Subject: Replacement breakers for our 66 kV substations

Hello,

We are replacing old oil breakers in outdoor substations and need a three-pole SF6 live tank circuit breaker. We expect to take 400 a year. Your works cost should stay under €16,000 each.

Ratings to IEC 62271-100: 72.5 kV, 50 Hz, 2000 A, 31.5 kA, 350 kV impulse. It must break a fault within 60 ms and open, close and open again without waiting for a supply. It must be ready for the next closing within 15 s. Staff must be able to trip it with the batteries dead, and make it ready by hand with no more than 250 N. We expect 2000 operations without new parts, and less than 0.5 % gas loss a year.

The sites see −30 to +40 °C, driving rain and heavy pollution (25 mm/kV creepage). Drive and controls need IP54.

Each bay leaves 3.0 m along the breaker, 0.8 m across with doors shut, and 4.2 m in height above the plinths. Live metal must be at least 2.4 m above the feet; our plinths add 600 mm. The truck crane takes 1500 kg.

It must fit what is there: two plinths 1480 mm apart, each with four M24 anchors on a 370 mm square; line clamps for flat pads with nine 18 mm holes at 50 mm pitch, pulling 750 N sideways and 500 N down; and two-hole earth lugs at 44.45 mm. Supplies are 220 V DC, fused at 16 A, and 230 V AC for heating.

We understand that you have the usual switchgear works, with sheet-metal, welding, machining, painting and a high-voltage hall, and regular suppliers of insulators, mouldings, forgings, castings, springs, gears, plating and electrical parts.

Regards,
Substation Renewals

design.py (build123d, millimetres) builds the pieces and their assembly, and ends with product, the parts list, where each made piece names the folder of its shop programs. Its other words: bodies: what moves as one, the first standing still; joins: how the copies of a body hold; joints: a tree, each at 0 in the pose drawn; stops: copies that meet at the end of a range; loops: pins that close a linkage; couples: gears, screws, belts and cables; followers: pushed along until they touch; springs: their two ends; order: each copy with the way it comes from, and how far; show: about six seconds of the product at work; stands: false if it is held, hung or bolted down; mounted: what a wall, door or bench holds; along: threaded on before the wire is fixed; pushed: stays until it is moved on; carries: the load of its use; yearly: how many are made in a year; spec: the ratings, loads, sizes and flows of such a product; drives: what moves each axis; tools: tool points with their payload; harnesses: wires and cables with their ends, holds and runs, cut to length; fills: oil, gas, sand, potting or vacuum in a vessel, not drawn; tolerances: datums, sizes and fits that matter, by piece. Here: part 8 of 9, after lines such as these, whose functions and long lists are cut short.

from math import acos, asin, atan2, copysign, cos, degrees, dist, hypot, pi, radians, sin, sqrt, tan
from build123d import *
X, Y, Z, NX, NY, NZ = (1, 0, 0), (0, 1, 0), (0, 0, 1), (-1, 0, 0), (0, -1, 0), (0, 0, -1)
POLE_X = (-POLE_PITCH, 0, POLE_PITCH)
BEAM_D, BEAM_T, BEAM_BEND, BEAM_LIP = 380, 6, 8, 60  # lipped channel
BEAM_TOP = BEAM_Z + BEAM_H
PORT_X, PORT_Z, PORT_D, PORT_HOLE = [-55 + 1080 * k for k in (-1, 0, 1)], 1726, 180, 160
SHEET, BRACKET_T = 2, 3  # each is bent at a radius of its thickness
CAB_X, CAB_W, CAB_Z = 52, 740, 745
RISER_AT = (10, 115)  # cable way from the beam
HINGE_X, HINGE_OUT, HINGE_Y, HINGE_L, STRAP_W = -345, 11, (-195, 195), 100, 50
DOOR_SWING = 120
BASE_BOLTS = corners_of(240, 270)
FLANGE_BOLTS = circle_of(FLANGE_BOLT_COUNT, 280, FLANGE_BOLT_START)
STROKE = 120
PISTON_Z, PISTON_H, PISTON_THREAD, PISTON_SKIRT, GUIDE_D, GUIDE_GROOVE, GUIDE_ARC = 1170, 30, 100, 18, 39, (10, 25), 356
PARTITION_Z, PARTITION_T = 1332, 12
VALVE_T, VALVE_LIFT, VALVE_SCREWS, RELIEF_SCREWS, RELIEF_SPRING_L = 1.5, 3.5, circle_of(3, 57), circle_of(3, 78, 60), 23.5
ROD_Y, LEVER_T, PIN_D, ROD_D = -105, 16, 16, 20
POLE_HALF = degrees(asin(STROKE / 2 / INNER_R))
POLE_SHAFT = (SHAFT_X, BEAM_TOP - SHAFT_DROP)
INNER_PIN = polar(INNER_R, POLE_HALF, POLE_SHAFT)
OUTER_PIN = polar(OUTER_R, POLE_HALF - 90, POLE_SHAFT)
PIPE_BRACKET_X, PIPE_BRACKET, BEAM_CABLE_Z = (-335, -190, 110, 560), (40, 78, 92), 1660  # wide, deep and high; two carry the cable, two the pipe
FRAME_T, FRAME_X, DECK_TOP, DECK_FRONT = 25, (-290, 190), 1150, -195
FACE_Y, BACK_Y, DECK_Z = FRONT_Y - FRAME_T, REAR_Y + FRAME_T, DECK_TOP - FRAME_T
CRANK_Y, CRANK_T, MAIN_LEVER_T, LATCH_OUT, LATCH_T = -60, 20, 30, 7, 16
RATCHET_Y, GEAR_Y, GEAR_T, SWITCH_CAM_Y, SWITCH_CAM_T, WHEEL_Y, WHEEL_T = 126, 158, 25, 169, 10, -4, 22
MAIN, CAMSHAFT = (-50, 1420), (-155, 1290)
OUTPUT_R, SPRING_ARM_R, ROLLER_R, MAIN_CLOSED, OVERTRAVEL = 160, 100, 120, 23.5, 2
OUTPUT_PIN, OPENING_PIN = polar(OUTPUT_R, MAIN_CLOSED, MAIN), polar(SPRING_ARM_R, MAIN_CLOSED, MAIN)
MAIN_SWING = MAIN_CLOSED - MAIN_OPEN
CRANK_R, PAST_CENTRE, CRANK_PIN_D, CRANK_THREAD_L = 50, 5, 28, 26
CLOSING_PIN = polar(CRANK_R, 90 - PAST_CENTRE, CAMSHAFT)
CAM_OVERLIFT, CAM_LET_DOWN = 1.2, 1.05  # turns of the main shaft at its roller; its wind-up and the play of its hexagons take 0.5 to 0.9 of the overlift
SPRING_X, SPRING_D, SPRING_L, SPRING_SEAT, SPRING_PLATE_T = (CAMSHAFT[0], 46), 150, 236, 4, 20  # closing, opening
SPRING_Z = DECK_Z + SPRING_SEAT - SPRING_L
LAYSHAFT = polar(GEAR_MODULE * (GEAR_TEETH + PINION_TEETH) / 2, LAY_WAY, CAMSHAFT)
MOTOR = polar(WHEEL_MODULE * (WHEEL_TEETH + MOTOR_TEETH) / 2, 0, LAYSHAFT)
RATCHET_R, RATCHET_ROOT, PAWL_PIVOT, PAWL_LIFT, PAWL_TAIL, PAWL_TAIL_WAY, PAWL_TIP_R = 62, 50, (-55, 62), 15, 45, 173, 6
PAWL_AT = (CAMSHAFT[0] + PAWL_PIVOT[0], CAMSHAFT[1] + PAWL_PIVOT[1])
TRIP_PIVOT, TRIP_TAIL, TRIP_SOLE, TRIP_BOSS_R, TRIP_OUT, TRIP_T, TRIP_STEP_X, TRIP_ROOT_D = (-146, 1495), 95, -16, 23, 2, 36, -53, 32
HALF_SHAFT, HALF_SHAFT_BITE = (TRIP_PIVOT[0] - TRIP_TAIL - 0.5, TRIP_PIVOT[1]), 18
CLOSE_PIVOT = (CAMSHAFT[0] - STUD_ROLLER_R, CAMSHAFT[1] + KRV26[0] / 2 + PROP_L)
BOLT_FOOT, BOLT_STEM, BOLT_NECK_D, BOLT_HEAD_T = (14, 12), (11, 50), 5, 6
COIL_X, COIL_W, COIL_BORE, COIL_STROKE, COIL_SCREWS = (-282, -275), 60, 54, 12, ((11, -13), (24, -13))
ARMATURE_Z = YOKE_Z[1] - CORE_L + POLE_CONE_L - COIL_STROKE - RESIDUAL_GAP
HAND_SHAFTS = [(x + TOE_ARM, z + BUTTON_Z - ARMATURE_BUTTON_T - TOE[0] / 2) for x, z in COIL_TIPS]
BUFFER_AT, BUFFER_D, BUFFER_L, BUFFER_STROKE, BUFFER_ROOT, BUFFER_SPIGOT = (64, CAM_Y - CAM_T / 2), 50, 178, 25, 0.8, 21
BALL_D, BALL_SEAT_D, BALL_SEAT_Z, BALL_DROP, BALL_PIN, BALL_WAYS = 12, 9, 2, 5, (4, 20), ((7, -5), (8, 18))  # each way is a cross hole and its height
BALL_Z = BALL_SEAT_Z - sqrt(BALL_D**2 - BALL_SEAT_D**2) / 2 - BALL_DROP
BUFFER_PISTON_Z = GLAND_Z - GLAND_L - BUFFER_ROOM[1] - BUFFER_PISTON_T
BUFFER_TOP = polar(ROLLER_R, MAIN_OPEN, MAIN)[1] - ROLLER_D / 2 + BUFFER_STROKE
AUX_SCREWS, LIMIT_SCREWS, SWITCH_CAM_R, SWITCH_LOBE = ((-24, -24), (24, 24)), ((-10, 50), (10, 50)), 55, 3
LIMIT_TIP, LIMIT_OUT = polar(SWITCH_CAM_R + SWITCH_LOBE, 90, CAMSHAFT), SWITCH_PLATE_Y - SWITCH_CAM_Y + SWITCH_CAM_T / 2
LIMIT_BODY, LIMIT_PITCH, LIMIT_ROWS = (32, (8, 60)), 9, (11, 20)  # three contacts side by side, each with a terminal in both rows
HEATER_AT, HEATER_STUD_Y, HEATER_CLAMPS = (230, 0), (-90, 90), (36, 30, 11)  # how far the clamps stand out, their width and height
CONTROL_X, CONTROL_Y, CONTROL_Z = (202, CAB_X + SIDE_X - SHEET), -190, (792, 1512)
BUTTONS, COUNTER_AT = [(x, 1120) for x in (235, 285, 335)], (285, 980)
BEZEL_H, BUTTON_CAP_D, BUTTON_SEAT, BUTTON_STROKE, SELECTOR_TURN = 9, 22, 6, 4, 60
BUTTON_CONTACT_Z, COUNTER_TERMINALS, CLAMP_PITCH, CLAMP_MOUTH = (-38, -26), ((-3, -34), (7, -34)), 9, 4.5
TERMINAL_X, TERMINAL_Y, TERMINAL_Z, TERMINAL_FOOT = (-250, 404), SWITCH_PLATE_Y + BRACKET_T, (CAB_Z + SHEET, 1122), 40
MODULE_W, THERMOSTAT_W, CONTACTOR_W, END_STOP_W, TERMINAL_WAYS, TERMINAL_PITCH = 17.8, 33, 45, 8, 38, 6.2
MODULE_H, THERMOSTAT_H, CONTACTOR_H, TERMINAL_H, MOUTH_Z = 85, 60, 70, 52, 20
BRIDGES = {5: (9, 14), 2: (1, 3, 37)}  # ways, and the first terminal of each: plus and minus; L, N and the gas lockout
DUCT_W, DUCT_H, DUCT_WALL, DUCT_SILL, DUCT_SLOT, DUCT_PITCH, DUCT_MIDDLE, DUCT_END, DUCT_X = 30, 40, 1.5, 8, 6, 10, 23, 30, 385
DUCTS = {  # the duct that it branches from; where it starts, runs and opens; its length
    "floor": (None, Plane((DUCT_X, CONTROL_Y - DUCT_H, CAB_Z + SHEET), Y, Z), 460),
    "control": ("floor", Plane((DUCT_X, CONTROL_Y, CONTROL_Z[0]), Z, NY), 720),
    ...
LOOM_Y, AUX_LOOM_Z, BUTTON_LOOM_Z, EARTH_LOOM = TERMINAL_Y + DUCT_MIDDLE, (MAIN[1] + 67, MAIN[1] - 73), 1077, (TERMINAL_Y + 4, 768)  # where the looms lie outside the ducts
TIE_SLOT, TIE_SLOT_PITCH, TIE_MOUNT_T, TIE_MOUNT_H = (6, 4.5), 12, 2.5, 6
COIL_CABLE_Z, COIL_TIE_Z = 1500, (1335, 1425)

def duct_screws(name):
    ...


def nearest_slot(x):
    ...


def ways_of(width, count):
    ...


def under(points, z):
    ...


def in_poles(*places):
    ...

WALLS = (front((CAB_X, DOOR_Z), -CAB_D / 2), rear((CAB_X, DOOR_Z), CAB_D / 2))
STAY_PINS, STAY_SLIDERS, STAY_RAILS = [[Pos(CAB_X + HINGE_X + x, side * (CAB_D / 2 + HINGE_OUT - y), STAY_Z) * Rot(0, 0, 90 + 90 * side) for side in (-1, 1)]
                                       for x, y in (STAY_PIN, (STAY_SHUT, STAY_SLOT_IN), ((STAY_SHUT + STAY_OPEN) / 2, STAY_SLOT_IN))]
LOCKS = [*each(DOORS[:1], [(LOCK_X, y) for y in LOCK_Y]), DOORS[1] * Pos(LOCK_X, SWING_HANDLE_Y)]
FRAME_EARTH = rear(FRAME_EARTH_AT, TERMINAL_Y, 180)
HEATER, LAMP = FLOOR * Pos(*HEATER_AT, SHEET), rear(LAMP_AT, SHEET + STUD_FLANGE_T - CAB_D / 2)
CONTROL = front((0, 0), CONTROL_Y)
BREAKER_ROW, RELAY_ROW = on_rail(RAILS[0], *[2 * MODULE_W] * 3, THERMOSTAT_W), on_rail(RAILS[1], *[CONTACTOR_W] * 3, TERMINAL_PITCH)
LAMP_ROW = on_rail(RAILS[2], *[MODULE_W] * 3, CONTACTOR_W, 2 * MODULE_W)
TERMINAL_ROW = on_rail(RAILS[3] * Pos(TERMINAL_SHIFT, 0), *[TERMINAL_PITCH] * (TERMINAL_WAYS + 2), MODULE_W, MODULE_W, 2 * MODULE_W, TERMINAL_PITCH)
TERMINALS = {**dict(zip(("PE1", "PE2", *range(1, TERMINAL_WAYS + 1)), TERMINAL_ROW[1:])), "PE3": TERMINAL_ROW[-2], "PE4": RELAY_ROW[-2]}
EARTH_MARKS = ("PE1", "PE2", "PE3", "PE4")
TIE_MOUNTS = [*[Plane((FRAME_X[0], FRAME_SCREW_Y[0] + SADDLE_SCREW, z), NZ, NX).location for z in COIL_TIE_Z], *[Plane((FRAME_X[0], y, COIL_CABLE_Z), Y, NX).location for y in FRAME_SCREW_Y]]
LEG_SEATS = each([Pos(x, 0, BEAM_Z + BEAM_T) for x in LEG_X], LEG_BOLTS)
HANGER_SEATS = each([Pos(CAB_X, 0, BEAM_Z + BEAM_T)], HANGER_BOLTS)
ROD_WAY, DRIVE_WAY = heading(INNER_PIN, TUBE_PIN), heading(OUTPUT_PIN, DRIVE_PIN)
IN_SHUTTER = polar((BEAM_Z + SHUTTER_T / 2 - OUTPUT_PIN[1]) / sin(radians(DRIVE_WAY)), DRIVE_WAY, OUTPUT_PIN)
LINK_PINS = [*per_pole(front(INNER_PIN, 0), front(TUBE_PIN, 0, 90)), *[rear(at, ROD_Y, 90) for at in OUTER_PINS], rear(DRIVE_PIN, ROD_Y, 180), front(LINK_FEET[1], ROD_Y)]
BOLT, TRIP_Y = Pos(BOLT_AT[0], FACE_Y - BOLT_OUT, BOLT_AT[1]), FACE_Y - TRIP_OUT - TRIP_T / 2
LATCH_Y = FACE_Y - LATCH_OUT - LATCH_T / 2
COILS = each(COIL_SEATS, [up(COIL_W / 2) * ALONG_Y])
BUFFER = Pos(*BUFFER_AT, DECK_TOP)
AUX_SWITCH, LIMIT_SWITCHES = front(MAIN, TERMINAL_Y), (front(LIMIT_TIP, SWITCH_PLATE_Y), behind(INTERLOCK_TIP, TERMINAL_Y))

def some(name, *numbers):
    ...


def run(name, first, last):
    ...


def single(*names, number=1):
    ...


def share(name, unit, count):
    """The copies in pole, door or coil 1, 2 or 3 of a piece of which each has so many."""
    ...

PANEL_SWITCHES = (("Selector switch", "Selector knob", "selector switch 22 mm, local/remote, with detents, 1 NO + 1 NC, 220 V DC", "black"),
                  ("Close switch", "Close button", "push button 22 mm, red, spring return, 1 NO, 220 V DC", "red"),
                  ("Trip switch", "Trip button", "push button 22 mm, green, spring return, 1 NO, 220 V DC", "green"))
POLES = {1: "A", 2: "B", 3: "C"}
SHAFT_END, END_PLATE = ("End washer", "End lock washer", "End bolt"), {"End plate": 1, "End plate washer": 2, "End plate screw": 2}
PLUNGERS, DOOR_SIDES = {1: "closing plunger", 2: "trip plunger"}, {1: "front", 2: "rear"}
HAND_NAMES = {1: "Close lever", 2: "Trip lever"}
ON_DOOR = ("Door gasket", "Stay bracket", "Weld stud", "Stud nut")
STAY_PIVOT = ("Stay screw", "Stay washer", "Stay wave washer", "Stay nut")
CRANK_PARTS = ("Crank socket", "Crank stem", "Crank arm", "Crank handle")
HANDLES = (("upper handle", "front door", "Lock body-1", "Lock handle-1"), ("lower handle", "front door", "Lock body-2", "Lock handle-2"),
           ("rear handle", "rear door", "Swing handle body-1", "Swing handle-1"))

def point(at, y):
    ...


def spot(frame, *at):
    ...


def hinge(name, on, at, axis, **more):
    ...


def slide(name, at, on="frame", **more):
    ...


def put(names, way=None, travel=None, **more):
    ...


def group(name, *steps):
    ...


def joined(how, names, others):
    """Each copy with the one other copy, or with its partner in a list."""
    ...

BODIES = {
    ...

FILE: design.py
    "front door": [*single("Front door", "Rating plate", *ON_DOOR, *CRANK_PARTS), *run("Plate rivet", 1, 4), *run("Hinge strap", 1, 2), *run("Hinge rivet", 1, 4),
                   *run("Lock body", 1, 2), *run("Lock nut", 1, 2), *run("Tool clip", 1, 2), *run("Weld stud", 3, 4), *run("Stud nut", 3, 4)],
    "rear door": [*single("Rear door", "Door window seal", "Door pane", "Diagram plate", "Swing handle body"), *single(*ON_DOOR, number=2),
                  *run("Plate rivet", 5, 8), *run("Hinge strap", 3, 4), *run("Hinge rivet", 5, 8), "Lock nut-3"],
    **{f"{side} stay": [f"Door stay-{k}", *single(*STAY_PIVOT, number=k), *single(*STAY_PIVOT, number=k + 2)] for k, side in DOOR_SIDES.items()},
    **{name: [handle, *single("Lock tongue", "Tongue screw", number=k)] for k, (name, door, body, handle) in enumerate(HANDLES, 1)},
}

PIPES = single("Left gas pipe", "Middle gas pipe", "Right gas pipe")
RAIL_DEVICES = {
    "Control rail-1": [*run("Miniature breaker", 1, 3), "Thermostat-1", *share("End stop", 1, 2)],
    "Control rail-2": ["Earth terminal-4", *single("Motor contactor", "Anti-pumping relay", "Lockout relay"), *share("End stop", 2, 2)],
    "Control rail-3": [*single("Closed lamp", "Open lamp", "Charged lamp", "Service socket", "Residual current breaker"), *share("End stop", 3, 2)],
    "Terminal rail-1": ["End stop-7", *run("Earth terminal", 1, 2), *run("Terminal block", 1, TERMINAL_WAYS), *run("Coil resistor", 1, 2), "Time relay-1", "Earth terminal-3", "End stop-8"],
}
BRIDGE_COPIES = [*run("Terminal bridge", 1, 2), *run("Short terminal bridge", 1, 3)]
DUCT_LIDS = {**{f"{name} duct-1": f"{name} duct lid-1" for name in ("Floor", "Control", "Button", "Corner", "Terminal", "Switch")},
             **dict(zip(run("Relay duct", 1, 3), run("Short duct lid", 1, 3)))}
JOINS = [
    # MIG fillet welds, before galvanising
    *joined("weld", run("Leg", 1, 2), run("Foot plate", 1, 2)), *joined("weld", run("Head plate", 1, 2), run("Leg", 1, 2)),
    *joined("weld", [*run("Beam end", 1, 2), *run("Pipe bracket", 1, 4)], "Beam-1"), *joined("weld", single("Crank socket", "Crank arm"), "Crank stem-1"),
    ["Crosshead tube-1", "Crosshead flange-1", "weld"],
    # TIG seams of the cabinet, before powder coating
    *joined("weld", single("Left wall", "Right wall", "Front wall", "Rear wall"), "Floor-1"),
    *joined("weld", single("Front wall", "Rear wall"), "Left wall-1"), *joined("weld", single("Front wall", "Rear wall"), "Right wall-1"),
    *joined("weld", [*run("Door collar", 1, 2), *run("Side collar", 1, 2)], single("Front wall", "Rear wall", "Left wall", "Right wall")),
    *joined("weld", [*run("Stay rail", 1, 2), *run("Stay bracket", 1, 2)], single("Front wall", "Rear wall", "Front door", "Rear door")),
    *joined("weld", run("Weld stud", 1, 8), single("Front door", "Rear door", "Front door", "Front door", "Floor", "Floor", "Front wall", "Front wall")),
    *joined("press", run("Cover standoff", 1, 6), "Left wall-1"), *joined("press", [*run("Cover standoff", 7, 12), *run("Panel stud", 8, 10)], "Right wall-1"),
    *joined("press", run("Panel stud", 1, 7), "Floor-1"), *joined("clamp", run("Tool clip", 1, 2), "Crank stem-1"),
    *joined("glue", [*run("Door gasket", 1, 2), *run("Side gasket", 1, 2)], ["Front door-1", "Rear door-1", *run("Side cover", 1, 2)]),
    *joined("glue", run("Base gasket", 1, 3), "Beam-1"), *joined("glue", single("Roof gasket", "Hanger gasket"), "Roof-1"),  # self-adhesive
    *joined("snap", [*run("Access cover", 1, 6), *run("Window ring", 1, 2)], "Beam-1"), *joined("snap", run("Window pane", 1, 2), run("Window ring", 1, 2)),
    *joined("snap", ["Door pane-1", "Rear door-1"], "Door window seal-1"),
    *[[device, rail, "snap"] for rail, devices in RAIL_DEVICES.items() for device in devices], *[[lid, duct, "snap"] for duct, lid in DUCT_LIDS.items()],
    *joined("press", BRIDGE_COPIES, some("Terminal block", *BRIDGES[5], *BRIDGES[2])), ["Counter-1", "Control plate-1", "snap"],
    # the ferrules of the compression fittings grip the pipes
    *joined("crimp", PIPES, run("Pipe union", 1, 3)), *joined("crimp", PIPES, run("Pole coupling", 1, 3)),
    # cement between porcelain and flange
    *[[f"{kind} cement-{k}", other, "glue"] for kind in ("Support", "Chamber") for k in range(1, 7) for other in (f"{kind} flange-{k}", f"{kind} porcelain-{(k + 1) // 2}")],
    *[[f"Terminal dowel-{k}", f"Chamber flange-{(k + 1) // 2}", "press"] for k in range(1, 13)],
    *joined("press", run("Fork dowel", 1, 6), run("Rod fork", 1, 6)),
    *joined("braze", run("Arcing tip", 1, 3), run("Arcing pin", 1, 3)), *joined("rests", run("Sieve pack", 1, 3), run("Sieve basket", 1, 3)),
    *[join for k in POLES for join in (*joined("glue", share("Rod fork", k, 2), f"Insulating rod-{k}"), *joined("braze", share("Tulip tip", k, 6), f"Tulip-{k}"),
                                       *joined("press", share("Pole bearing inner", k, 2), f"Pole shaft-{k}"), *joined("press", share("Pole bearing outer", k, 2), f"Crank housing-{k}"))],
    *joined("press", some("Main bearing outer", 1, 3), "Front plate-1"), *joined("press", [*some("Main bearing outer", 2, 4), "Lay bearing outer-1"], "Rear plate-1"),
    *joined("press", [*single("Latch pivot", "Trip pivot", "Stop pin"), *run("Latch stop", 1, 2), *run("Half-shaft bearing", 1, 2)], "Front plate-1"), ["Stop pin-2", "Rear plate-1", "press"],
    ["Latch damper-1", "Latch stop-2", "glue"],

    *joined("press", ["Latch roller pin-1", *run("Latch bearing", 1, 2)], "Trip latch-1"),
    *joined("press", [*run("Hand toe", 1, 2), "Ball pin-1", "Gudgeon pin-1"], [*run("Hand shaft", 1, 2), "Buffer piston-1", "Crosshead-1"]),
    ["Backstop outer-1", "Front plate-1", "press"],  # its C5 clearance is made for two tight seats
    ["Sprag cage-1", "Sprag race-1", "press"],  # by its drag clips
    ["Grommet-1", "Switch plate-1", "snap"],
    *joined("press", run("Main bearing inner", 1, 2), "Main shaft-1"), *joined("press", run("Main bearing inner", 3, 4), "Camshaft-1"),
    *joined("press", single("Lay bearing inner", "Backstop inner"), "Layshaft-1"), *joined("press", run("Frame dowel", 1, 4), "Spring deck-1"),
    *joined("press", run("Roller pin", 1, 2), "Roller cheek-1"), *joined("press", run("Roller pin", 1, 2), "Roller cheek-2"),
    *joined("press", run("Crank pin", 1, 2), "Main lever-1"), ["Crank disc-1", "Camshaft-1", "press"],
    *joined("press", run("Link bush", 1, 2), single("Closing link", "Opening link")), *joined("press", run("Guide bush", 1, 4), some("Spring plate", 1, 1, 2, 2)),
    *joined("press", ["Gear bush-1", "Pawl pivot-1"], "Charging gear-1"), ["Motor pinion-1", "Motor shaft-1", "press"],
    *[join for first, second in (("Coil core", "Coil yoke"), ("Push pin", "Coil armature"), ("Pin collar", "Push pin")) for join in joined("press", run(first, 1, 2), run(second, 1, 2))],
    *joined("glue", run("Coil winding", 1, 2), run("Coil bobbin", 1, 2)),  # impregnating varnish
]

CRANK_REST = 234  # where the sprags catch the camshaft after a closing
JOINTS = [
    hinge("main shaft", "frame", point(MAIN, 0), Y, range=[-OVERTRAVEL, MAIN_SWING], after={"trip plunger": COIL_STROKE}, holds_by=["Roller-3", "Main lever-1"]),
    hinge("drive rod", "main shaft", point(OUTPUT_PIN, ROD_Y), Y),
    *[joint for x, pole in zip(POLE_X, POLES.values()) for joint in (
        hinge(f"pole shaft {pole}", "frame", [x + POLE_SHAFT[0], 0, POLE_SHAFT[1]], Y, range=[-5, 2 * POLE_HALF + 0.5]),
        hinge(f"insulating rod {pole}", f"pole shaft {pole}", [x + INNER_PIN[0], 0, INNER_PIN[1]], Y, range=[-2 * POLE_HALF - 0.5, 5]),
        slide(f"contact {pole}", [x, 0, BEAM_TOP + PISTON_Z + PISTON_H / 2], range=[-STROKE, 6]),
        slide(f"refill valve {pole}", [x, 0, BEAM_TOP + PISTON_Z + PISTON_H], range=[0, VALVE_LIFT], holds_by="load"),
        slide(f"transfer valve {pole}", [x, 0, BEAM_TOP + PARTITION_Z + PARTITION_T], f"contact {pole}", range=[0, VALVE_LIFT], holds_by="load"),
        slide(f"relief valve {pole}", [x, 0, BEAM_TOP + PISTON_Z], range=[-VALVE_LIFT, 0], holds_by="load"))],
    slide("rod shutter", point(IN_SHUTTER, ROD_Y), axis=X),
    hinge("pull rod", "pole shaft B", point(OUTER_PIN, ROD_Y), Y, range=[-2 * POLE_HALF - 0.5, 5]),
    hinge("opening link", "main shaft", point(OPENING_PIN, ROD_Y), Y),
    slide("opening plate", [SPRING_X[1], ROD_Y, SPRING_Z], range=[-80, 3.5]),
    hinge("camshaft", "frame", point(CAMSHAFT, 0), Y, after={"closing plunger": COIL_STROKE, "main shaft": -CAM_OVERLIFT}, holds_by=["Closing latch-1", "Stud roller-1"]),
    hinge("closing link", "camshaft", point(CLOSING_PIN, ROD_Y), Y),
    slide("closing plate", [SPRING_X[0], ROD_Y, SPRING_Z], range=[-2 * CRANK_R, 1]),
    hinge("charging gear", "frame", point(CAMSHAFT, GEAR_Y - GEAR_T / 2), Y),
    hinge("pawl", "charging gear", point(PAWL_AT, RATCHET_Y - LATCH_T / 2), NY, range=[-PAWL_LIFT, 1]),
    hinge("layshaft", "frame", point(LAYSHAFT, 0), Y),
    hinge("motor", "frame", point(MOTOR, FACE_Y), Y),
    slide("closing plunger", spot(COILS[0], 0, 0, ARMATURE_Z), range=[0, COIL_STROKE], after={"trip plunger": COIL_STROKE, "main shaft": MAIN_SWING}),
    slide("trip plunger", spot(COILS[1], 0, 0, ARMATURE_Z), range=[0, COIL_STROKE]),
    *[hinge(name.lower(), "frame", point(at, FACE_Y), Y, range=[0, 22]) for name, at in zip(HAND_NAMES.values(), HAND_SHAFTS)],
    hinge("closing latch", "frame", point(CLOSE_PIVOT, LATCH_Y), Y, range=[0, 16]),
    hinge("half shaft", "frame", point(HALF_SHAFT, FACE_Y), Y, range=[0, 20]),
    hinge("trip latch", "frame", point(TRIP_PIVOT, TRIP_Y), Y, range=[-3, 21]),
    slide("interlock bolt", spot(BOLT, 0, 0, BOLT_FOOT[1]), range=[-3.5, 25.5]),
    slide("buffer", [*BUFFER_AT, BUFFER_TOP], range=[-BUFFER_STROKE, 0]),
    slide("buffer valve", spot(BUFFER, 0, 0, BUFFER_PISTON_Z + BALL_Z), "buffer", range=[0, BALL_DROP], holds_by="load"),
    slide("limit plunger", point(LIMIT_TIP, SWITCH_CAM_Y - SWITCH_CAM_T / 2), range=[0, SWITCH_LOBE]),
    slide("interlock plunger", spot(LIMIT_SWITCHES[1], 0, 0, LIMIT_OUT), range=[0, SWITCH_LOBE]),
    hinge("selector knob", "frame", spot(CONTROL, *BUTTONS[0], BUTTON_SEAT), Y, range=[0, SELECTOR_TURN], holds_by=single("Selector switch", "Selector knob")),
    *[slide(f"{name} button", spot(CONTROL, *at, BUTTON_SEAT), axis=Y, range=[0, BUTTON_STROKE]) for name, at in zip(("close", "trip"), BUTTONS[1:])],
    hinge("front door", "frame", spot(WALLS[0], HINGE_X, 0, HINGE_OUT), NZ, range=[0, DOOR_SWING], after={"upper handle": 90, "lower handle": 90}),
    hinge("rear door", "frame", spot(WALLS[1], HINGE_X, 0, HINGE_OUT), Z, range=[0, DOOR_SWING], after={"rear handle": 90}),
    *[hinge(f"{side} stay", f"{side} door", list(pin.position), Z) for side, pin in zip(DOOR_SIDES.values(), STAY_PINS)],
    *[hinge(name, door, list(lock.position), Y, range=[0, 90], holds_by=unit) for (name, door, *unit), lock in zip(HANDLES, LOCKS)],
]


def from_both_sides(names, points, lift):
    """Fasteners round a pole come in under the sheds, half from the front and half from the rear."""
    return [put([name for name, (x, y) in zip(names, points) if y * side > 0], path=[[0, 0, lift], [0, side * 250, 0]]) for side in (-1, 1)]


def through_ports(names, places, out=0):
    """What lies inside the beam comes in by the nearest access port."""
    steps = []
    for name, place in zip(names, places):
        x, y, z = place.position
        port, side = min(PORT_X, key=lambda p: abs(p - x)), 1 if y > 0 else -1
        steps.append(put(name, path=[[0, side * out, 0]] * bool(out) + [[0, 0, PORT_Z - z], [port - x, 0, 0], [0, side * 120, 0]]))
    return steps


def porcelain_steps(kind, k, *more):
    flanges, name = share(f"{kind} flange", k, 2), f"{kind.lower()} insulator {k}"
    return group(name, put(f"{kind} porcelain-{k}"), put(flanges[0], NZ, 110), put(flanges[1], Z, 110), put(share(f"{kind} cement", k, 2), in_place="poured"), *more)


def pole_steps(k):
    def one(name):
        return f"{name}-{k}"

    def many(name, count):
        return share(name, k, count)

    def rings(kind, count, which):
        return [many(f"{side} {kind} O-ring", count)[which] for side in ("Inner", "Outer")]

    def bearing(which):
        return [many("Pole bearing inner", 2)[which], many("Pole bearing outer", 2)[which]]

    along = [cos(radians(ROD_WAY)), 0, sin(radians(ROD_WAY))]
    pins, clips, plates, washers = many("Link pin", 2), many("Link clip", 2), many("Check valve plate", 2), many("Flange washer", 24)
    return [
        porcelain_steps("Support", k), porcelain_steps("Chamber", k, put(many("Terminal dowel", 4)[:2], NZ, 20), put(many("Terminal dowel", 4)[2:], Z, 20)),
        group(f"rod {k}", put(one("Insulating rod")), put(many("Rod fork", 2)[0], [-v for v in along], 70), put(many("Rod fork", 2)[1], along, 70), put(many("Fork dowel", 2), NY, 45),
              put(one("Inner lever"), NZ, 60), put(pins[0], Y, 55), put(clips[0], NX, 30)),
        group(f"seal cap {k}", put(one("Seal cap")), put(one("Shaft packing"), Y, 40), put(many("Cap O-ring", 2)[0], Y, 15)),
        group(f"blind cap {k}", put(one("Blind cap")), put(many("Cap O-ring", 2)[1], NY, 15)),
        group(f"piston {k}", put(one("Piston")), put(one("Tube guide"), Z, 40), put(plates[0], Z, 20), put(many("Valve screw", 6)[:3], Z, 20), put(one("Relief valve plate"), NZ, 25),
              put(many("Relief spring", 3), NZ, 25), put(many("Relief screw", 3), NZ, 35), put(many("Relief stop screw", 3), NZ, 25),
              put(one("Guide band"), NZ, 30), put(one("Contact band"), Z, 25)),
        group(f"cylinder {k}", put(one("Puffer cylinder")), put(one("Heating chamber"), Z, 30)),
        group(f"tulip {k}", put(one("Tulip")), put(many("Tulip tip", 6), Z, 20)),
        group(f"moving contact {k}", put(one("Actuating tube")), put(one("Partition"), Z, 110), put(plates[1], Z, 100), put(many("Valve screw", 6)[3:], Z, 100),
              put(f"@cylinder {k}", Z, 280), put(f"@tulip {k}", Z, 30), put(many("Tulip garter", 3), in_place="wound"), put(one("Auxiliary nozzle"), Z, 70), put(one("Main nozzle"), Z, 80),
              put(one("Contact ring"), Z, 160), put(many("Contact ring screw", 6), Z, 30)),
        group(f"guide disc {k}", put(one("Guide disc")), put(one("Disc band"), NZ, 20)),
        group(f"interrupter {k}", put(one("Lower terminal")), put(rings("support", 2, 1), NZ, 15), put(rings("chamber", 3, 0), Z, 15), put(one("Piston support"), Z, 20),
              put(many("Support washer", 12)[:6], Z, 240), put(many("Piston support screw", 6), Z, 45), put(f"@piston {k}", Z, 30), put(f"@moving contact {k}", Z, 190),
              put(f"@guide disc {k}", NZ, 210), put(one("Tube eye"), NZ, 240)),
        group(f"arcing pin {k}", put(one("Arcing pin")), put(one("Arcing tip"), NZ, 20), put(one("Pin bridge"), Z, 40), put(one("Arcing pin washer"), Z, 30), put(one("Arcing pin nut"), Z, 30)),
        group(f"fixed contact {k}", put(one("Fixed support")), put(f"@arcing pin {k}", NZ, 70), put(one("Finger cage"), NZ, 170), put(many("Cage washer", 6), NZ, 10), put(many("Cage screw", 6), NZ, 45),
              put(many("Finger garter", 2), in_place="wound"), put(one("Shield"), NZ, 160), put(one("Upper terminal"), Z, 20),
              put(rings("chamber", 3, 1), NZ, 470), put(one("Sieve basket"), Z, 110), put(many("Support washer", 12)[6:], Z, 10), put(many("Fixed support screw", 6), Z, 50)),
        group(f"pole {k}", put(one("Crank housing")), put(one("Bursting disc"), Z, 265), put(one("Bursting disc nut"), NZ, 20),
              put(f"@rod {k}", path=[[55, 0, 0], [0, 0, 200]]), put(one("Pole shaft"), NY, 130),
              put(many("Pole spacer", 2)[0], NY, 100), put(many("Pole spacer", 2)[1], Y, 50), put(bearing(0), NY, 90), put(bearing(1), Y, 40), put(one("Disc spring"), NY, 70),
              put(f"@seal cap {k}", NY, 70), put(f"@blind cap {k}", Y, 25), put(many("Bearing cap screw", 8)[:4], NY, 35), put(many("Bearing cap screw", 8)[4:], Y, 35),
              put(rings("support", 2, 0), Z, 1100), put(f"@support insulator {k}", Z, 1100),
              *from_both_sides(washers[:8], FLANGE_BOLTS, 5), *from_both_sides(many("Foot flange bolt", 8), FLANGE_BOLTS, 45),
              put(f"@interrupter {k}", Z, 200), put(pins[1], Y, 100), put(clips[1], path=[[0, 0, -22], [0, -100, 0]]), put(f"@chamber insulator {k}", Z, 660),
              *from_both_sides(washers[8:16], FLANGE_BOLTS, -5), *from_both_sides(many("Middle flange bolt", 8), FLANGE_BOLTS, -68),
              put(f"@fixed contact {k}", Z, 480), put(one("Sieve pack"), Z, 120), put(rings("chamber", 3, 2), Z, 30), put(one("Top cap"), Z, 30), put(washers[16:], Z, 10),
              put(many("Top flange bolt", 8), Z, 70), put(one("Plug seal"), Z, 10), put(one("Cap plug"), Z, 30)),
    ]


def spring_steps(k, name, pinning, *guiding):
    """The link hangs through the deck; the sleeve nut then draws the spring up."""
    link, (guides, washers, nuts) = f"{name} link-1", [share(f"Guide {kind}", k, 2) for kind in ("rod", "washer", "nut")]
    return [
        group(f"{name} link", put(link), put(f"Link bush-{k}", NY, 25), put(f"Clevis-{k + 3}", NZ, 45), *pinning, put(f"{name} stud-1", NZ, 40), put(f"Rod locknut-{k + 3}", NZ, 110)),
        group(f"{name} plate", put(f"Spring plate-{k}"), put(share("Guide bush", k, 2), Z, 30), put(f"Spring pointer-{k}", NZ, 45), put(share("Pointer screw", k, 2), NZ, 20)),
        put(f"@{name} link", path=[[0, -43, 0], [0, 0, -60], [0, 43, 0], [0, 0, -320]]), put(f"Crank washer-{k}", NY, 30), put(f"Crank nut-{k}", NY, 30), *guiding,
        put(f"{name} spring-1", NZ, 320), put(f"@{name} plate", NZ, 80), put(f"Sleeve nut-{k}", NZ, 95), put(f"Plate locknut-{k}", NZ, 40),
        put(guides, NZ, 290), put(washers, NZ, 25), put(nuts, NZ, 25),
    ]


def end_plate_steps(k, way):
    return [put(share(name, k, count), way, 30) for name, count in END_PLATE.items()]


def coil_steps(k):
    yoke, core, bobbin, winding, cover, armature = single(*[f"Coil {name}" for name in ("yoke", "core", "bobbin", "winding", "cover", "armature")], number=k)
    return [
        group(f"winding {k}", put(bobbin), put(winding, in_place="wound")),
        group(f"armature {k}", put(armature), put(f"Push pin-{k}", Z, 25)),
        group(f"release {k}", put(yoke), put(core, NZ, 80), put(f"@winding {k}", NZ, 65), put(cover, NZ, 10), put(share("Coil cover screw", k, 4), NZ, 20),
              put(f"Plunger spring-{k}", NZ, 75), put(f"@armature {k}", NZ, 95), put(f"Pin collar-{k}", Z, 15)),
    ]


def door_steps(k, name, plate, handles, locks, out, back):
    hinges = [*share("Hinge base", k, 2), *share("Hinge strap", k, 2)]
    return [put(f"{name}-1"), put(single("Weld stud", "Stay bracket", number=k), back, 25), put(f"Stud nut-{k}", back, 45),
            put(hinges, back, 55), put(share("Hinge rivet", k, 4), out, 15), put(f"Door gasket-{k}", back, 50), put(f"{plate}-1", out, 10), put(share("Plate rivet", k, 4), out, 10),
            put(handles, out, 40), put(some("Lock nut", *locks), back, 45), put(some("Lock tongue", *locks), back, 25), put(some("Tongue screw", *locks), back, 30)]


def from_inside(name, drop, side):
    """A stay's pivot is put together at the shut door, through the open left side."""
    return put(name, path=[[0, 0, drop], [0, side * 78, 0], [0, 0, 40], [-210, 0, 0]])


DRIVE_UP = [cos(radians(DRIVE_WAY)), 0, sin(radians(DRIVE_WAY))]
MECHANISM_STEPS = [
    group("main shaft", put("Main shaft-1"), put("Roller cheek-1", Y, 190), put(run("Roller pin", 1, 2), Y, 20), put("Main spacer-1", Y, 180), put(run("Roller", 1, 2), Y, 50),
          put("Roller cheek-2", Y, 150), put("Main spacer-2", Y, 140)),
    group("camshaft", put("Camshaft-1"), put("Closing cam-1", Y, 170), put("Flywheel-1", Y, 150), put("Sprag hub-1", Y, 120)),
    group("front plate", put("Front plate-1"), put([*some("Main bearing inner", 1, 3), *some("Main bearing outer", 1, 3), *single("Backstop inner", "Backstop outer")], Y, 30),
          put([*single("Latch pivot", "Trip pivot", "Half-shaft bearing", "Stop pin"), *run("Latch stop", 1, 2)], NY, 35), put("Half-shaft bearing-2", Y, 20),
          put("Latch damper-1", NY, 40), put("Half shaft-1", NY, 40), put("Latch clip-3", NX, 30)),
    group("trip latch", put("Trip latch-1"), put("Latch bearing-1", Y, 25), put("Latch bearing-2", NY, 25), put("Roller-3", NZ, 50), put("Latch roller pin-1", NY, 45)),
    group("interlock bolt", put("Interlock bolt-1"), put("Interlock spring-1", Z, 95)),
    group("interlock", put("Interlock guide-1"), put("@interlock bolt", NZ, 120)),
    *[group(f"hand shaft {k}", put(f"Hand shaft-{k}"), put(f"Hand toe-{k}", NX, 20)) for k in HAND_NAMES],
    group("screen", put("Mechanism screen-1"), put(run("Lever stop screw", 1, 2), Y, 25), put(run("Lever stop nut", 1, 2), NY, 25)),
    group("crosshead tube", put("Crosshead tube-1"), put("Crosshead flange-1", Z, 20)),
    group("buffer piston", put("Buffer piston-1"), put("Buffer ball-1", NZ, 45), put("Ball pin-1", X, 30)),
    *coil_steps(1), *coil_steps(2),
    group("buffer gland", put("Buffer gland-1"), put("Buffer O-ring-1", Z, 15)),
    group("buffer", put("Buffer cylinder-1"), put("Buffer liner-1", Z, 125), put("Buffer spring-1", Z, 150), put("@buffer piston", Z, 125), put("Gland seal-1", Z, 70), put("@buffer gland", Z, 85)),
    group("deck", put("Spring deck-1"), put(run("Frame dowel", 1, 4), Z, 25), put("@buffer", Z, 20), put("Deck screw-7", NZ, 55)),
    group("crank disc", put("Crank disc-1"), put("Stud roller-1", NY, 30), put("Stud roller nut-1", Y, 20)),
    group("main lever", put("Main lever-1"), put(run("Crank pin", 1, 2), Y, 85)),
    group("charging gear", put("Charging gear-1"), put("Gear bush-1", Y, 40), put("Pawl pivot-1", NY, 35), put("Pawl-1", NY, 30), put("Latch clip-2", NX, 30),
          put("Spring post-3", NY, 30), put("Post screw-3", NY, 45), put("Pawl spring-1", NY, 25)),
    group("motor", put(single("Motor case", "Motor shaft")), put("Motor pinion-1", Y, 35)),
    group("switches", put("Switch plate-1"), put("Grommet-1", Y, 15), put(single("Auxiliary switch", "Auxiliary rotor"), Y, 30), put(run("Switch screw", 1, 2), NY, 20),
          put(single("Limit switch", "Limit plunger"), NY, 20), put(run("Switch screw", 3, 4), Y, 20)),
    group("frame guard", put("Frame guard-1"), put(single("Limit switch", "Limit plunger", number=2), Y, 20), put(run("Switch screw", 5, 6), NY, 20)),
    group("drive rod", put("Drive rod-1"), put("Rod end locknut-1", [-v for v in DRIVE_UP], 50), put("Rod end-1", [-v for v in DRIVE_UP], 40)),
    put("Rear plate-1"), put([*some("Main bearing inner", 2, 4), *some("Main bearing outer", 2, 4), *single("Lay bearing inner", "Lay bearing outer")], NY, 30), put("Stop pin-2", Y, 35),
    put("Sprag race-1", NY, 20), put(run("Race screw", 1, 8), NY, 30), put("Sprag cage-1", NY, 20),
    put("@camshaft", NY, 110), put("@main shaft", NY, 190), put("Layshaft-1", NY, 100), put("Lay wheel-1", NY, 100), put("Lay shim-1", NY, 70), put("@front plate", NY, 70),
    put("@deck", NZ, 240), put(run("Deck screw", 1, 6), NZ, 55), put("@crank disc", NY, 30), put("@main lever", NY, 30),
    *[put(f"{name}-4", NY, 35) for name in SHAFT_END], put("Crank plate-1", NY, 60), put(run("Crank plate screw", 1, 3), NY, 35),
    put("Closing latch-1", NY, 45), put("Latch clip-1", NX, 30), put("@trip latch", NY, 55), *[put(f"{name}-5", NY, 35) for name in SHAFT_END], put("Trip paddle-1", NY, 50), put("Paddle nut-1", NY, 20),
    put([*run("Spring post", 1, 2), "Trip post-1"], NY, 30), put([*run("Post screw", 1, 2), "Trip post screw-1"], NY, 50), put([*run("Return spring", 1, 2), "Trip spring-1"], NY, 40),
    put("@interlock", NY, 50), put(run("Interlock screw", 1, 2), Y, 45),
    put("Ratchet-1", Y, 70), put("Gear sleeve-1", Y, 50), put("@charging gear", Y, 90), put("Lay pinion-1", Y, 40), put("Switch cam-1", Y, 20),
    *end_plate_steps(1, Y), *end_plate_steps(2, Y),
    put(run("Switch post", 1, 9), Y, 20), put("@switches", Y, 40), put(run("Switch plate screw", 1, 3), Y, 20), put("Gear guard-1", Y, 90), put(run("Guard screw", 1, 3), Y, 20),
    put("@frame guard", X, 180), put(run("Guard screw", 4, 6), Y, 20),
    *spring_steps(1, "Closing", [put("Crosshead-1", NZ, 110), put("Gudgeon pin-1", Y, 95)], put("@crosshead tube", NZ, 300), put(run("Crosshead screw", 1, 2), Z, 30)),
    *spring_steps(2, "Opening", [put("Link pin-11", Y, 55), put("Link clip-11", NX, 30)]),
    put("@drive rod", NY, 60), put("Crank washer-3", NY, 30), put("Crank nut-3", NY, 30),
    put(run("Screen post", 1, 5), NY, 20), *[put(f"@hand shaft {k}", NY, 30) for k in HAND_NAMES], put("Motor screen-1", NY, 20), put(run("Screen sleeve", 4, 6), NY, 10),
    put(run("Screen screw", 4, 6), NY, 20),
    group("roof", put("Roof-1"), put("Roof gasket-1", NZ, 40), put(run("Roof spacer", 1, 6), NZ, 40),
          put("Hanger gasket-1", Z, 20), put([*run("Hanger spacer", 1, 6), *run("Frame spacer", 1, 6)], Z, 20)),
    put("@roof", DRIVE_UP, 320), put("Hanger plate-1", DRIVE_UP, 300), put(run("Frame screw seal", 1, 6), Z, 10), put(run("Frame screw", 1, 6), Z, 50), put("Riser gland-1", Z, 25),
    *[put(name, DRIVE_UP, 240) for name in single("Rod shutter", "Shutter gasket", "Shutter lid")], put(run("Shutter screw", 1, 4), Z, 25),
    put("Rod locknut-3", DRIVE_UP, 50), put("Clevis-3", DRIVE_UP, 40),
]

DUCT_SCREWS = {name: [f"Duct screw-{k}" for k, owner in enumerate([duct for duct in DUCTS if duct != "floor" for screw in duct_screws(duct)], 1) if owner == name] for name in DUCTS}
CABINET_STEPS = [
    group("control plate", put("Control plate-1"), put([*run("Control rail", 1, 2), "Control duct-1", *run("Relay duct", 1, 3)], NY, 20),
          put([*run("Rail screw", 1, 4), *[screw for name in ("control", "upper", "middle", "lower") for screw in DUCT_SCREWS[name]]], NY, 50),
          *[put(device, NY, 50) for rail in run("Control rail", 1, 2) for device in RAIL_DEVICES[rail]],
          *[put(single(body, head), NY, 60) for body, head, *_ in PANEL_SWITCHES], put("Counter-1", NY, 60),
          put([*run("Button nut", 1, 3), "Button duct-1"], Y, 50), put(DUCT_SCREWS["button"], Y, 50)),
    group("terminal plate", put("Terminal plate-1"), put(["Control rail-3", *single("Terminal rail", "Terminal duct", "Corner duct")], Y, 20),
          put([*run("Rail screw", 5, 9), *DUCT_SCREWS["corner"], *DUCT_SCREWS["terminal"]], Y, 50),
          *[put(device, Y, 50) for device in RAIL_DEVICES["Control rail-3"]], *[put(RAIL_DEVICES["Terminal rail-1"][first::3], Y, 50) for first in range(3)],
          put(BRIDGE_COPIES, Y, 20)),
    group("housing", put("Floor-1"), put("Left wall-1", NX, 40), put("Right wall-1", X, 40), put("Front wall-1", NY, 40), put("Rear wall-1", Y, 40),
          put("Door collar-1", NY, 20), put("Door collar-2", Y, 20), put("Side collar-1", NX, 20), put("Side collar-2", X, 20),
          put(["Stay rail-1", *run("Weld stud", 7, 8)], Y, 20), put("Stay rail-2", NY, 20), put(run("Weld stud", 5, 6), Z, 20),
          put(run("Cover standoff", 1, 6), X, 35), put(run("Cover standoff", 7, 12), NX, 35), put(run("Panel stud", 1, 7), NZ, 25), put(run("Panel stud", 8, 10), X, 25),
          put(run("Door stay", 1, 2), Z, 20), put(run("Stay screw", 3, 4), Z, 30), *[put(run(name, 3, 4), path=[[0, 0, -20], [50, 0, 0], [0, 0, 60]]) for name in STAY_PIVOT[1:]],
          put([*run("Cable gland", 1, 4), "Breather-1", "Earth clamp-1"], NZ, 20), put("Earth clamp-2", NZ, 20), put(run("Gland nut", 1, 5), Z, 120),
          put("Floor duct-1", path=[[0, 0, 20], [-80, 0, 0], [0, 0, 830]]), put("Earth bar-1", Z, 120), put("Heater-1", Z, 120),
          put(run("Earth bolt", 1, 2), NZ, 65), put(run("Earth washer", 1, 2), Z, 40),
          put([*run("Earth nut", 1, 2), *run("Earth screw", 1, 4), *run("Stud nut", 5, 6), *run("Panel nut", 6, 7)], Z, 50),
          put("@terminal plate", path=[[0, 0, 20], [-20, 0, 0], [0, 0, 830]]), put(run("Panel nut", 1, 5), Z, 20), put("@control plate", path=[[-40, 0, 0], [0, 0, 800]]),
          put(run("Panel nut", 8, 10), path=[[-14, 0, 0], [0, -40, 0], [-60, 0, 0], [0, -60, 0]]), put("Cabinet lamp-1", Y, 20), put(run("Stud nut", 7, 8), Y, 20)),
    put("@housing", NZ, 850), *[put(run("Cabinet screw", k, k + 2), path=[[0, 0, -100], [side * 80, 0, 0]]) for k, side in ((1, -1), (4, 1))],
    *[put(f"@release {k}", NX, 120) for k in PLUNGERS], *[put(share("Coil screw", k, 2), path=[[0, -72, 0], [-120, 0, 0]]) for k in PLUNGERS],
    put(run("Tie mount", 1, 4), NX, 80), put(run("Tie mount screw", 1, 4), NX, 80), put("Switch duct-1", Y, 150), put([*DUCT_SCREWS["switch"], "Earth screw-5"], Y, 150),
    # through the front door, as in service
    put("@motor", NY, 330), put(run("Motor screw", 1, 4), NY, 290),
    # the cabinet is wired through its four openings, then the ducts are closed
    put("Control duct lid-1", path=[[0, -55, 0], [-60, 0, 0], [0, -100, 0]]), put(run("Short duct lid", 1, 3), path=[[0, -55, 0], [-20, 0, -20], [0, -100, 0]]),
    put("Corner duct lid-1", path=[[0, 45, 0], [-60, 0, 20], [0, 100, 0]]), put("Terminal duct lid-1", path=[[0, 50, 0], [-20, 0, 0], [0, 100, 0]]), put("Switch duct lid-1", Y, 150),
    put("Button duct lid-1", path=[[0, 20, 0], [120, 0, 0]]), put("Floor duct lid-1", path=[[0, 0, 25], [120, 0, 0]]),
    put("Spring screen-1", path=[[0, -12, 0], [0, 0, 50], [0, -68, 0], [35, 0, 0], [0, -60, 0]]), put("@screen", path=[[0, -35, 0], [0, 0, -60], [0, -45, 0], [35, 0, 0], [0, -60, 0]]),
    *[put(some(name, 1, 2, 3, 7, 8), NY, 140) for name in ("Screen sleeve", "Screen screw")], put(single(*HAND_NAMES.values()), path=[[20, 0, 0], [0, -130, 0]]),
]

ORDER = [
    *[step for k in POLES for step in pole_steps(k)],
    group("operating unit", *MECHANISM_STEPS, *CABINET_STEPS),
    group("pull rod", put("Rod coupler-1"), put("Left pull rod-1", NX, 40), put("Right pull rod-1", X, 40), put("Rod locknut-6", NX, 990), put("Rod locknut-7", X, 990),
          put("Flag block-1", NX, 570), put("Flag set screw-1", NZ, 15), put("Rod locknut-1", NX, 50), put("Rod locknut-2", X, 50), put("Clevis-1", NX, 40), put("Clevis-2", X, 40)),
    group("manifold", put("Manifold-1"), put(run("Port seal", 1, 3), NZ, 10), put(run("Pipe union", 1, 3), NZ, 20), put("Fitting seal-1", X, 10), put("Fill valve-1", X, 20),
          put("Fitting seal-2", Y, 10), put("Density relay-1", Y, 20)),
    *[group(f"window {k}", put(f"Window ring-{k}"), put(f"Window pane-{k}", way, 15)) for k, way in ((1, NY), (2, Y))],
    *[group(f"side cover {k}", put(f"Side cover-{k}"), put(f"Side gasket-{k}", way, 30)) for k, way in ((1, X), (2, NX))],
    *[group(f"leg {k}", put(f"Foot plate-{k}"), put(f"Leg-{k}", Z, 20), put(f"Head plate-{k}", Z, 20)) for k in (1, 2)],
    group("hand crank", put("Crank socket-1"), *[put(name, X, 20) for name in single(*CRANK_PARTS[1:])]),
    group("front door", *door_steps(1, "Front door", "Rating plate", [*run("Lock body", 1, 2), *run("Lock handle", 1, 2)], (1, 2), NY, Y),
          put(run("Weld stud", 3, 4), Y, 45), put(run("Tool clip", 1, 2), Y, 45), put(run("Stud nut", 3, 4), Y, 45), put("@hand crank", Y, 45)),
    group("door window", put("Door window seal-1"), put("Door pane-1", Y, 15)),
    group("rear door", *door_steps(2, "Rear door", "Diagram plate", single("Swing handle body", "Swing handle"), (3,), Y, NY), put("@door window", Y, 15)),
    put("Beam-1"), put("Beam end-1", NX, 20), put("Beam end-2", X, 20), put(run("Pipe bracket", 1, 4), path=[[0, -100, 0], [0, 0, -120]]),
    put(run("Eye bolt", 1, 4), Z, 40), put(run("Eye nut", 1, 4), NZ, 30), put(run("Base gasket", 1, 3), Z, 20),
    *[put(f"@pole {k}", path=[[0, 15, 0], [0, 0, 240]]) for k in POLES],
    *from_both_sides(run("Base washer", 1, 12), BASE_BOLTS * 3, 25), *from_both_sides(run("Base bolt", 1, 12), BASE_BOLTS * 3, 60),
    *through_ports(run("Base nut", 1, 12), in_poles(*under(BASE_BOLTS, -BEAM_T))), put(run("Port seal", 4, 6), Y, 20), put(run("Pole coupling", 1, 3), Y, 20),
    put([*run("Outer lever", 1, 2), "Bell crank-1"], path=[[0, -20, 0], [150, 0, 0], [0, 20, 0], [0, 0, -300]]), *[put(run(name, 1, 3), NY, 110) for name in SHAFT_END],
    put("Relay bracket-1", path=[[0, 0, -5], [0, 40, 0], [0, 0, -300]]), put(run("Bracket bolt", 1, 2), Z, 30), put(run("Bracket nut", 1, 2), NZ, 300),
    put("@manifold", path=[[-210, 0, 0], [0, -80, 0], [0, 0, -300]]), put(run("Manifold bolt", 1, 2), path=[[0, -25, 0], [0, 0, -250]]),
    put("@pull rod", path=[[0, 0, -36], [0, 8, 0], [0, 0, -100]]), *through_ports(run("Link pin", 7, 9), LINK_PINS[6:9], 52), put(run("Link clip", 7, 9), NZ, 100),
    put("Position flag-1", path=[[0, 0, 5], [250, 0, 0], [0, 150, 0], [0, 0, -280]]), put(run("Flag screw", 1, 2), path=[[0, 0, 15], [0, 60, 0], [0, 0, -150]]),
    put("Middle gas pipe-1", NZ, 140), put(single("Left gas pipe", "Right gas pipe"), NZ, 140),
    *[put(run(name, 3, 4), path=[[0, -25, 0], [0, 0, -120]]) for name in ("Saddle clip", "Saddle screw")],
    put("@operating unit", [-v for v in DRIVE_UP], 280), *through_ports(["Link pin-10"], LINK_PINS[9:], 52), put("Link clip-10", path=[[30, 0, 0], [30, 0, -40], [0, -70, 0], [-80, 0, -40], [0, -60, 0]]),
    *through_ports(run("Hanger washer", 1, 6), HANGER_SEATS), *through_ports(run("Hanger bolt", 1, 6), HANGER_SEATS),
    # the density relay's cable is clipped from below, beside the cabinet's roof
    *[put(f"{name}-{k}", path=[[0, -60, 0], [-400 - x, 0, 0], [0, 0, -150]]) for k, x in enumerate(PIPE_BRACKET_X[:2], 1) for name in ("Saddle clip", "Saddle screw")],
    put("@leg 1", NZ, 20), put("@leg 2", NZ, 20), *through_ports(run("Leg washer", 1, 8), LEG_SEATS), *through_ports(run("Leg bolt", 1, 8), LEG_SEATS),
    put([*run("Outer bottom sheet", 1, 2), *single("Left bottom sheet", "Right bottom sheet")], path=[[0, 0, -8], [0, -550, 0]]), put(run("Bottom screw", 1, 16), NZ, 15),
    put(run("Access cover", 1, 3), NY, 25), put(run("Access cover", 4, 6), Y, 25), put("@window 1", NY, 25), put("@window 2", Y, 25),
    put("@front door", path=[[-12, 0, 0], [0, -60, 0]]), put(run("Hinge screw", 1, 4), path=[[0, 95, 0], [-100, 0, 0]]),
    put("@rear door", path=[[-12, 0, 0], [0, 60, 0]]), put(run("Hinge screw", 5, 8), path=[[0, -95, 0], [-100, 0, 0]]),
    *[from_inside(f"{name}-{k}", 25 if name == "Stay screw" else -20, side) for k, side in ((1, 1), (2, -1)) for name in STAY_PIVOT],
    put("@side cover 1", NX, 30), put("@side cover 2", X, 30), put(run("Cover screw", 1, 6), NX, 20), put(run("Cover screw", 7, 12), X, 20),
]

# ======== Wiring
# Supplies from the station, each by its own gland, terminals on the strip X1 and two-pole breaker of 6 A
#   heating 230 V AC 6.5 A at 1 and 3: Q3 for thermostat B1, heater E1 (100 W) and lamp E2 (5 W, cable W2); residual current breaker Q4 for the service socket X2
#   motor 220 V DC 4.3 A at 5 and 6: Q1, contactor K1 (its coil through the spring's limit switch S5 at plug X3 and the crank's switch S6), cable W1 to the motor M1
#   control 220 V DC 2.4 A at 7 and 8: Q2, selector S1, buttons S2 and S3 or remote orders, anti-pumping relay K2, lockout relay K3, time relay K4, auxiliary switch S4,
#     closing coil Y1 (plug X4, resistor R1), trip coil Y2 (plug X5, resistor R2), lamps H1 to H3, counter P1; the density relay B2 (cable W3) gives the alarm and works K3
# The fourth gland takes the remote orders (19, 20) and the signals (21 to 28). XE is the earth bar, XM the earth terminal for motor and control plate, XF the earth screw of the frame.
# Each clamp of the strip takes one wire; where two share a clamp of a device, they have a twin ferrule.

WIRE_LEAD, BREAKOUT = 9, {"wire": 20, "loom": 30, "duct": 25}  # straight behind a terminal; from where it enters a duct to the bundle there
SWITCH_DUCT_X, RISER_X, RISER_Y = DUCTS["switch"][1].origin.X, CAB_X + RISER_AT[0], RISER_AT[1]
ON_PLATE, ON_EDGE, PLUG_Z = TERMINAL_Y + 6, FRAME_X[0] - TIE_MOUNT_H - 3.5, (sum(COIL_TIE_Z) / 2, 1464)  # the middle of a loom that is tied to a plate, and to the frame's edge
COIL_PLUGS = {"X4": ([ON_EDGE, TIE_MOUNTS[0].position.Y, PLUG_Z[0]], Z), "X5": ([ON_EDGE, 10, COIL_CABLE_Z], Y)}  # where each pair parts, and the way to the cabinet
STRAP_L, STRAP_LEAN = 380, 30
LIMIT_PLUG = ([LIMIT_TIP[0] + 45, LOOM_Y - 8, PLUG_Z[1]], X)
DUCT_COPIES = {**{name: f"{name.title()} duct-1" for name in DUCTS}, **dict(zip(("upper", "middle", "lower"), run("Relay duct", 1, 3)))}
LEAD_WIRE, PLUG_WIRE, CONTROL_WIRE, FREE_WIRE, EARTH_WIRE = "0.75 mm2 PTFE", "1 mm2 600 V", "1.5 mm2 600 V blue", "1.5 mm2 600 V orange", "4 mm2 600 V green-yellow"


def step(at, way, length):
    return list(Vector(*at) + Vector(*way) * length)


def way_of(frame, axis):
    return list((frame * Pos(*axis)).position - frame.position)


def back(way):
    return [-v for v in way]


def wire_end(copy, by, frame, out, pins, **more):
    """One or more terminals of a piece; pins and out are given in its frame."""
    places = {pin: spot(frame, *at) for pin, at in pins.items()}
    return {"on": copy, "by": by, "at": list(sum((Vector(*at) for at in places.values()), Vector()) / len(places)), "out": way_of(frame, out), "pins": places, **more}


def ring_end(copy, frame):
    return {"on": copy, "by": "ring M6", "at": list(frame.position), "out": way_of(frame, X), "row": way_of(frame, Z)}


def plug_end(pins, at, out, **more):
    return {"by": f"Mini-Fit {pins}", "at": at, "out": out, "row": Z if out[0] else X, **more}


def dressed(*via, **more):
    """A run that is bent by hand along its points."""
    return {"via": list(via), "dressed": True, **more}


def on_middle(duct, station):
    return list(DUCTS[duct][1].from_local_coords((station, 0, DUCT_MIDDLE)))


def station_of(duct, place):
    return DUCTS[duct][1].to_local_coords(Vector(*place)).X


def by_slot(duct, *points, lower=0):
    """The points of a wire, led on through the nearest slot to the middle of the duct."""
    plane = DUCTS[duct][1]
    x, y, z = plane.to_local_coords(Vector(*points[-1]))
    return [*points, list(plane.from_local_coords((nearest_slot(x), copysign(min(max(abs(y) - 12, DUCT_W / 2 + 2), 24), y), z - lower))), on_middle(duct, nearest_slot(x))]


# ---- The ends of the cabinet's harness, and the branches that lead them into the ducts: duct, kind, the names of its ends, and its run
ENDS, HOLDS, BRANCHES, LOOMS = {}, {}, [], []


def ducted(name, end, duct, *points, lower=0, kind="wire"):
    ENDS[name] = end
    BRANCHES.append((duct, kind, [name], dressed(name, *by_slot(duct, *(points or [step(end["at"], end["out"], WIRE_LEAD)]), lower=lower))))


def rail_end(copy, place, width, height, way, pin, k=0, count=1):
    """Terminal k of a row on a rail device, above or below."""
    side = round(way_of(place, Y)[2] * way[2])
    return wire_end(copy, "ferrule", place, (0, side, 0), {pin: (ways_of(width, count)[k], side * height / 2, MOUTH_Z)})


def rail_device(tag, copy, place, width, height, above, below, **more):
    """For each side its duct and the marks of its terminals; a dash stands for one that is not used."""
    for way, (duct, *pins) in ((Z, above.split()), (NZ, below.split())):
        for k, pin in enumerate(pins):
            end = rail_end(copy, place, width, height, way, pin, k, len(pins))
            aside = [step(end["at"], way, 24 + DUCT_PITCH * k)] * (duct == "switch")
            if pin != "-":
                ducted(f"{tag}-{pin}", end, duct, *aside, **more)


def terminal_end(mark, way):
    copy = f"Earth terminal-{mark[-1]}" if mark in EARTH_MARKS else f"Terminal block-{mark}"
    return rail_end(copy, TERMINALS[mark], TERMINAL_PITCH, TERMINAL_H, way, str(mark))


def breakout(name, at, along):
    HOLDS[name] = {"at": list(at), "along": along}
    return name


def tie(name, copy, at, along):
    HOLDS[name] = {"tie": copy, "at": list(at), "along": along}
    return name


for k, mark in enumerate(("PE2", *range(1, TERMINAL_WAYS + 1), "PE3")):
    ducted(f"X1-{mark}", terminal_end(mark, Z), "terminal", lower=5 * (k % 2))
rail_device("XM", "Earth terminal-4", TERMINALS["PE4"], TERMINAL_PITCH, TERMINAL_H, "middle 1", "lower 2", lower=3.5)
for k, place in enumerate(BREAKER_ROW[1:4], 1):
    rail_device(f"Q{k}", f"Miniature breaker-{k}", place, 2 * MODULE_W, MODULE_H, "upper 1 3", "middle 2 4")
rail_device("B1", "Thermostat-1", BREAKER_ROW[4], THERMOSTAT_W, THERMOSTAT_H, "upper", "middle 1 2")
rail_device("K1", "Motor contactor-1", RELAY_ROW[1], CONTACTOR_W, CONTACTOR_H, "middle A2 1 3 5 7", "lower A1 2 4 6 8")
rail_device("K2", "Anti-pumping relay-1", RELAY_ROW[2], CONTACTOR_W, CONTACTOR_H, "middle 13 - 31 - A2", "lower 14 - 32 - A1")
rail_device("K3", "Lockout relay-1", RELAY_ROW[3], CONTACTOR_W, CONTACTOR_H, "middle 13 21 31 - A2", "lower 14 22 32 - A1")
for k, (name, place) in enumerate(zip(("Closed", "Open", "Charged"), LAMP_ROW[1:]), 1):
    rail_device(f"H{k}", f"{name} lamp-1", place, MODULE_W, MODULE_H, "switch", "terminal X1 X2")
rail_device("X2", "Service socket-1", LAMP_ROW[4], CONTACTOR_W, MODULE_H, "switch", "terminal L PE N")
rail_device("Q4", "Residual current breaker-1", LAMP_ROW[5], 2 * MODULE_W, MODULE_H, "switch 3 1", "terminal 4 2")
for k, place in enumerate(TERMINAL_ROW[-5:-3], 1):
    rail_device(f"R{k}", f"Coil resistor-{k}", place, MODULE_W, MODULE_H, "terminal 1 2", "terminal")
rail_device("K4", "Time relay-1", TERMINAL_ROW[-3], 2 * MODULE_W, MODULE_H, "terminal A1 A2 15 18", "terminal")
for pin, (y, z) in zip("12", COUNTER_TERMINALS):
    ducted(f"P1-{pin}", wire_end("Counter-1", "ferrule", CONTROL * Pos(*COUNTER_AT), X, {pin: (45 / 2, y, z)}), "button")
for pin, y in zip(("L", "N", "PE"), ways_of(HEATER_CLAMPS[1], 3)):
    ducted(f"E1-{pin}", wire_end("Heater-1", "ferrule", HEATER, X, {pin: (HEATER_CLAMPS[0], y, HEATER_CLAMPS[2])}), "floor", lower=-2)
for pin, z in zip(("21", "22"), LIMIT_ROWS):
    ducted(f"S6-{pin}", wire_end("Limit switch-2", "ferrule", LIMIT_SWITCHES[1], Y, {pin: (0, LIMIT_BODY[1][1], z)}), "switch", spot(LIMIT_SWITCHES[1], 0, LIMIT_BODY[1][1] + 22, z))
ducted("XF-1", ring_end("Earth screw-5", FRAME_EARTH), "switch", spot(FRAME_EARTH, 22, 0, 3), spot(FRAME_EARTH, 38, 0, 11), lower=-7, kind="loom")

# the buttons' wires drop into a tied loom behind the control plate
BUTTON_CONTACTS = {"S1-1": (0, 1, "21", "22"), "S1-2": (0, 0, "13", "14"), "S2-1": (1, 0, "13", "14"), "S3-1": (2, 0, "13", "14")}  # button, contact and its marks
BUTTON_LOOM = [breakout(f"button {k}", (x + 20, CONTROL_Y + BRACKET_T + DUCT_MIDDLE, BUTTON_LOOM_Z), X) for k, (x, z) in enumerate(BUTTONS, 1)]
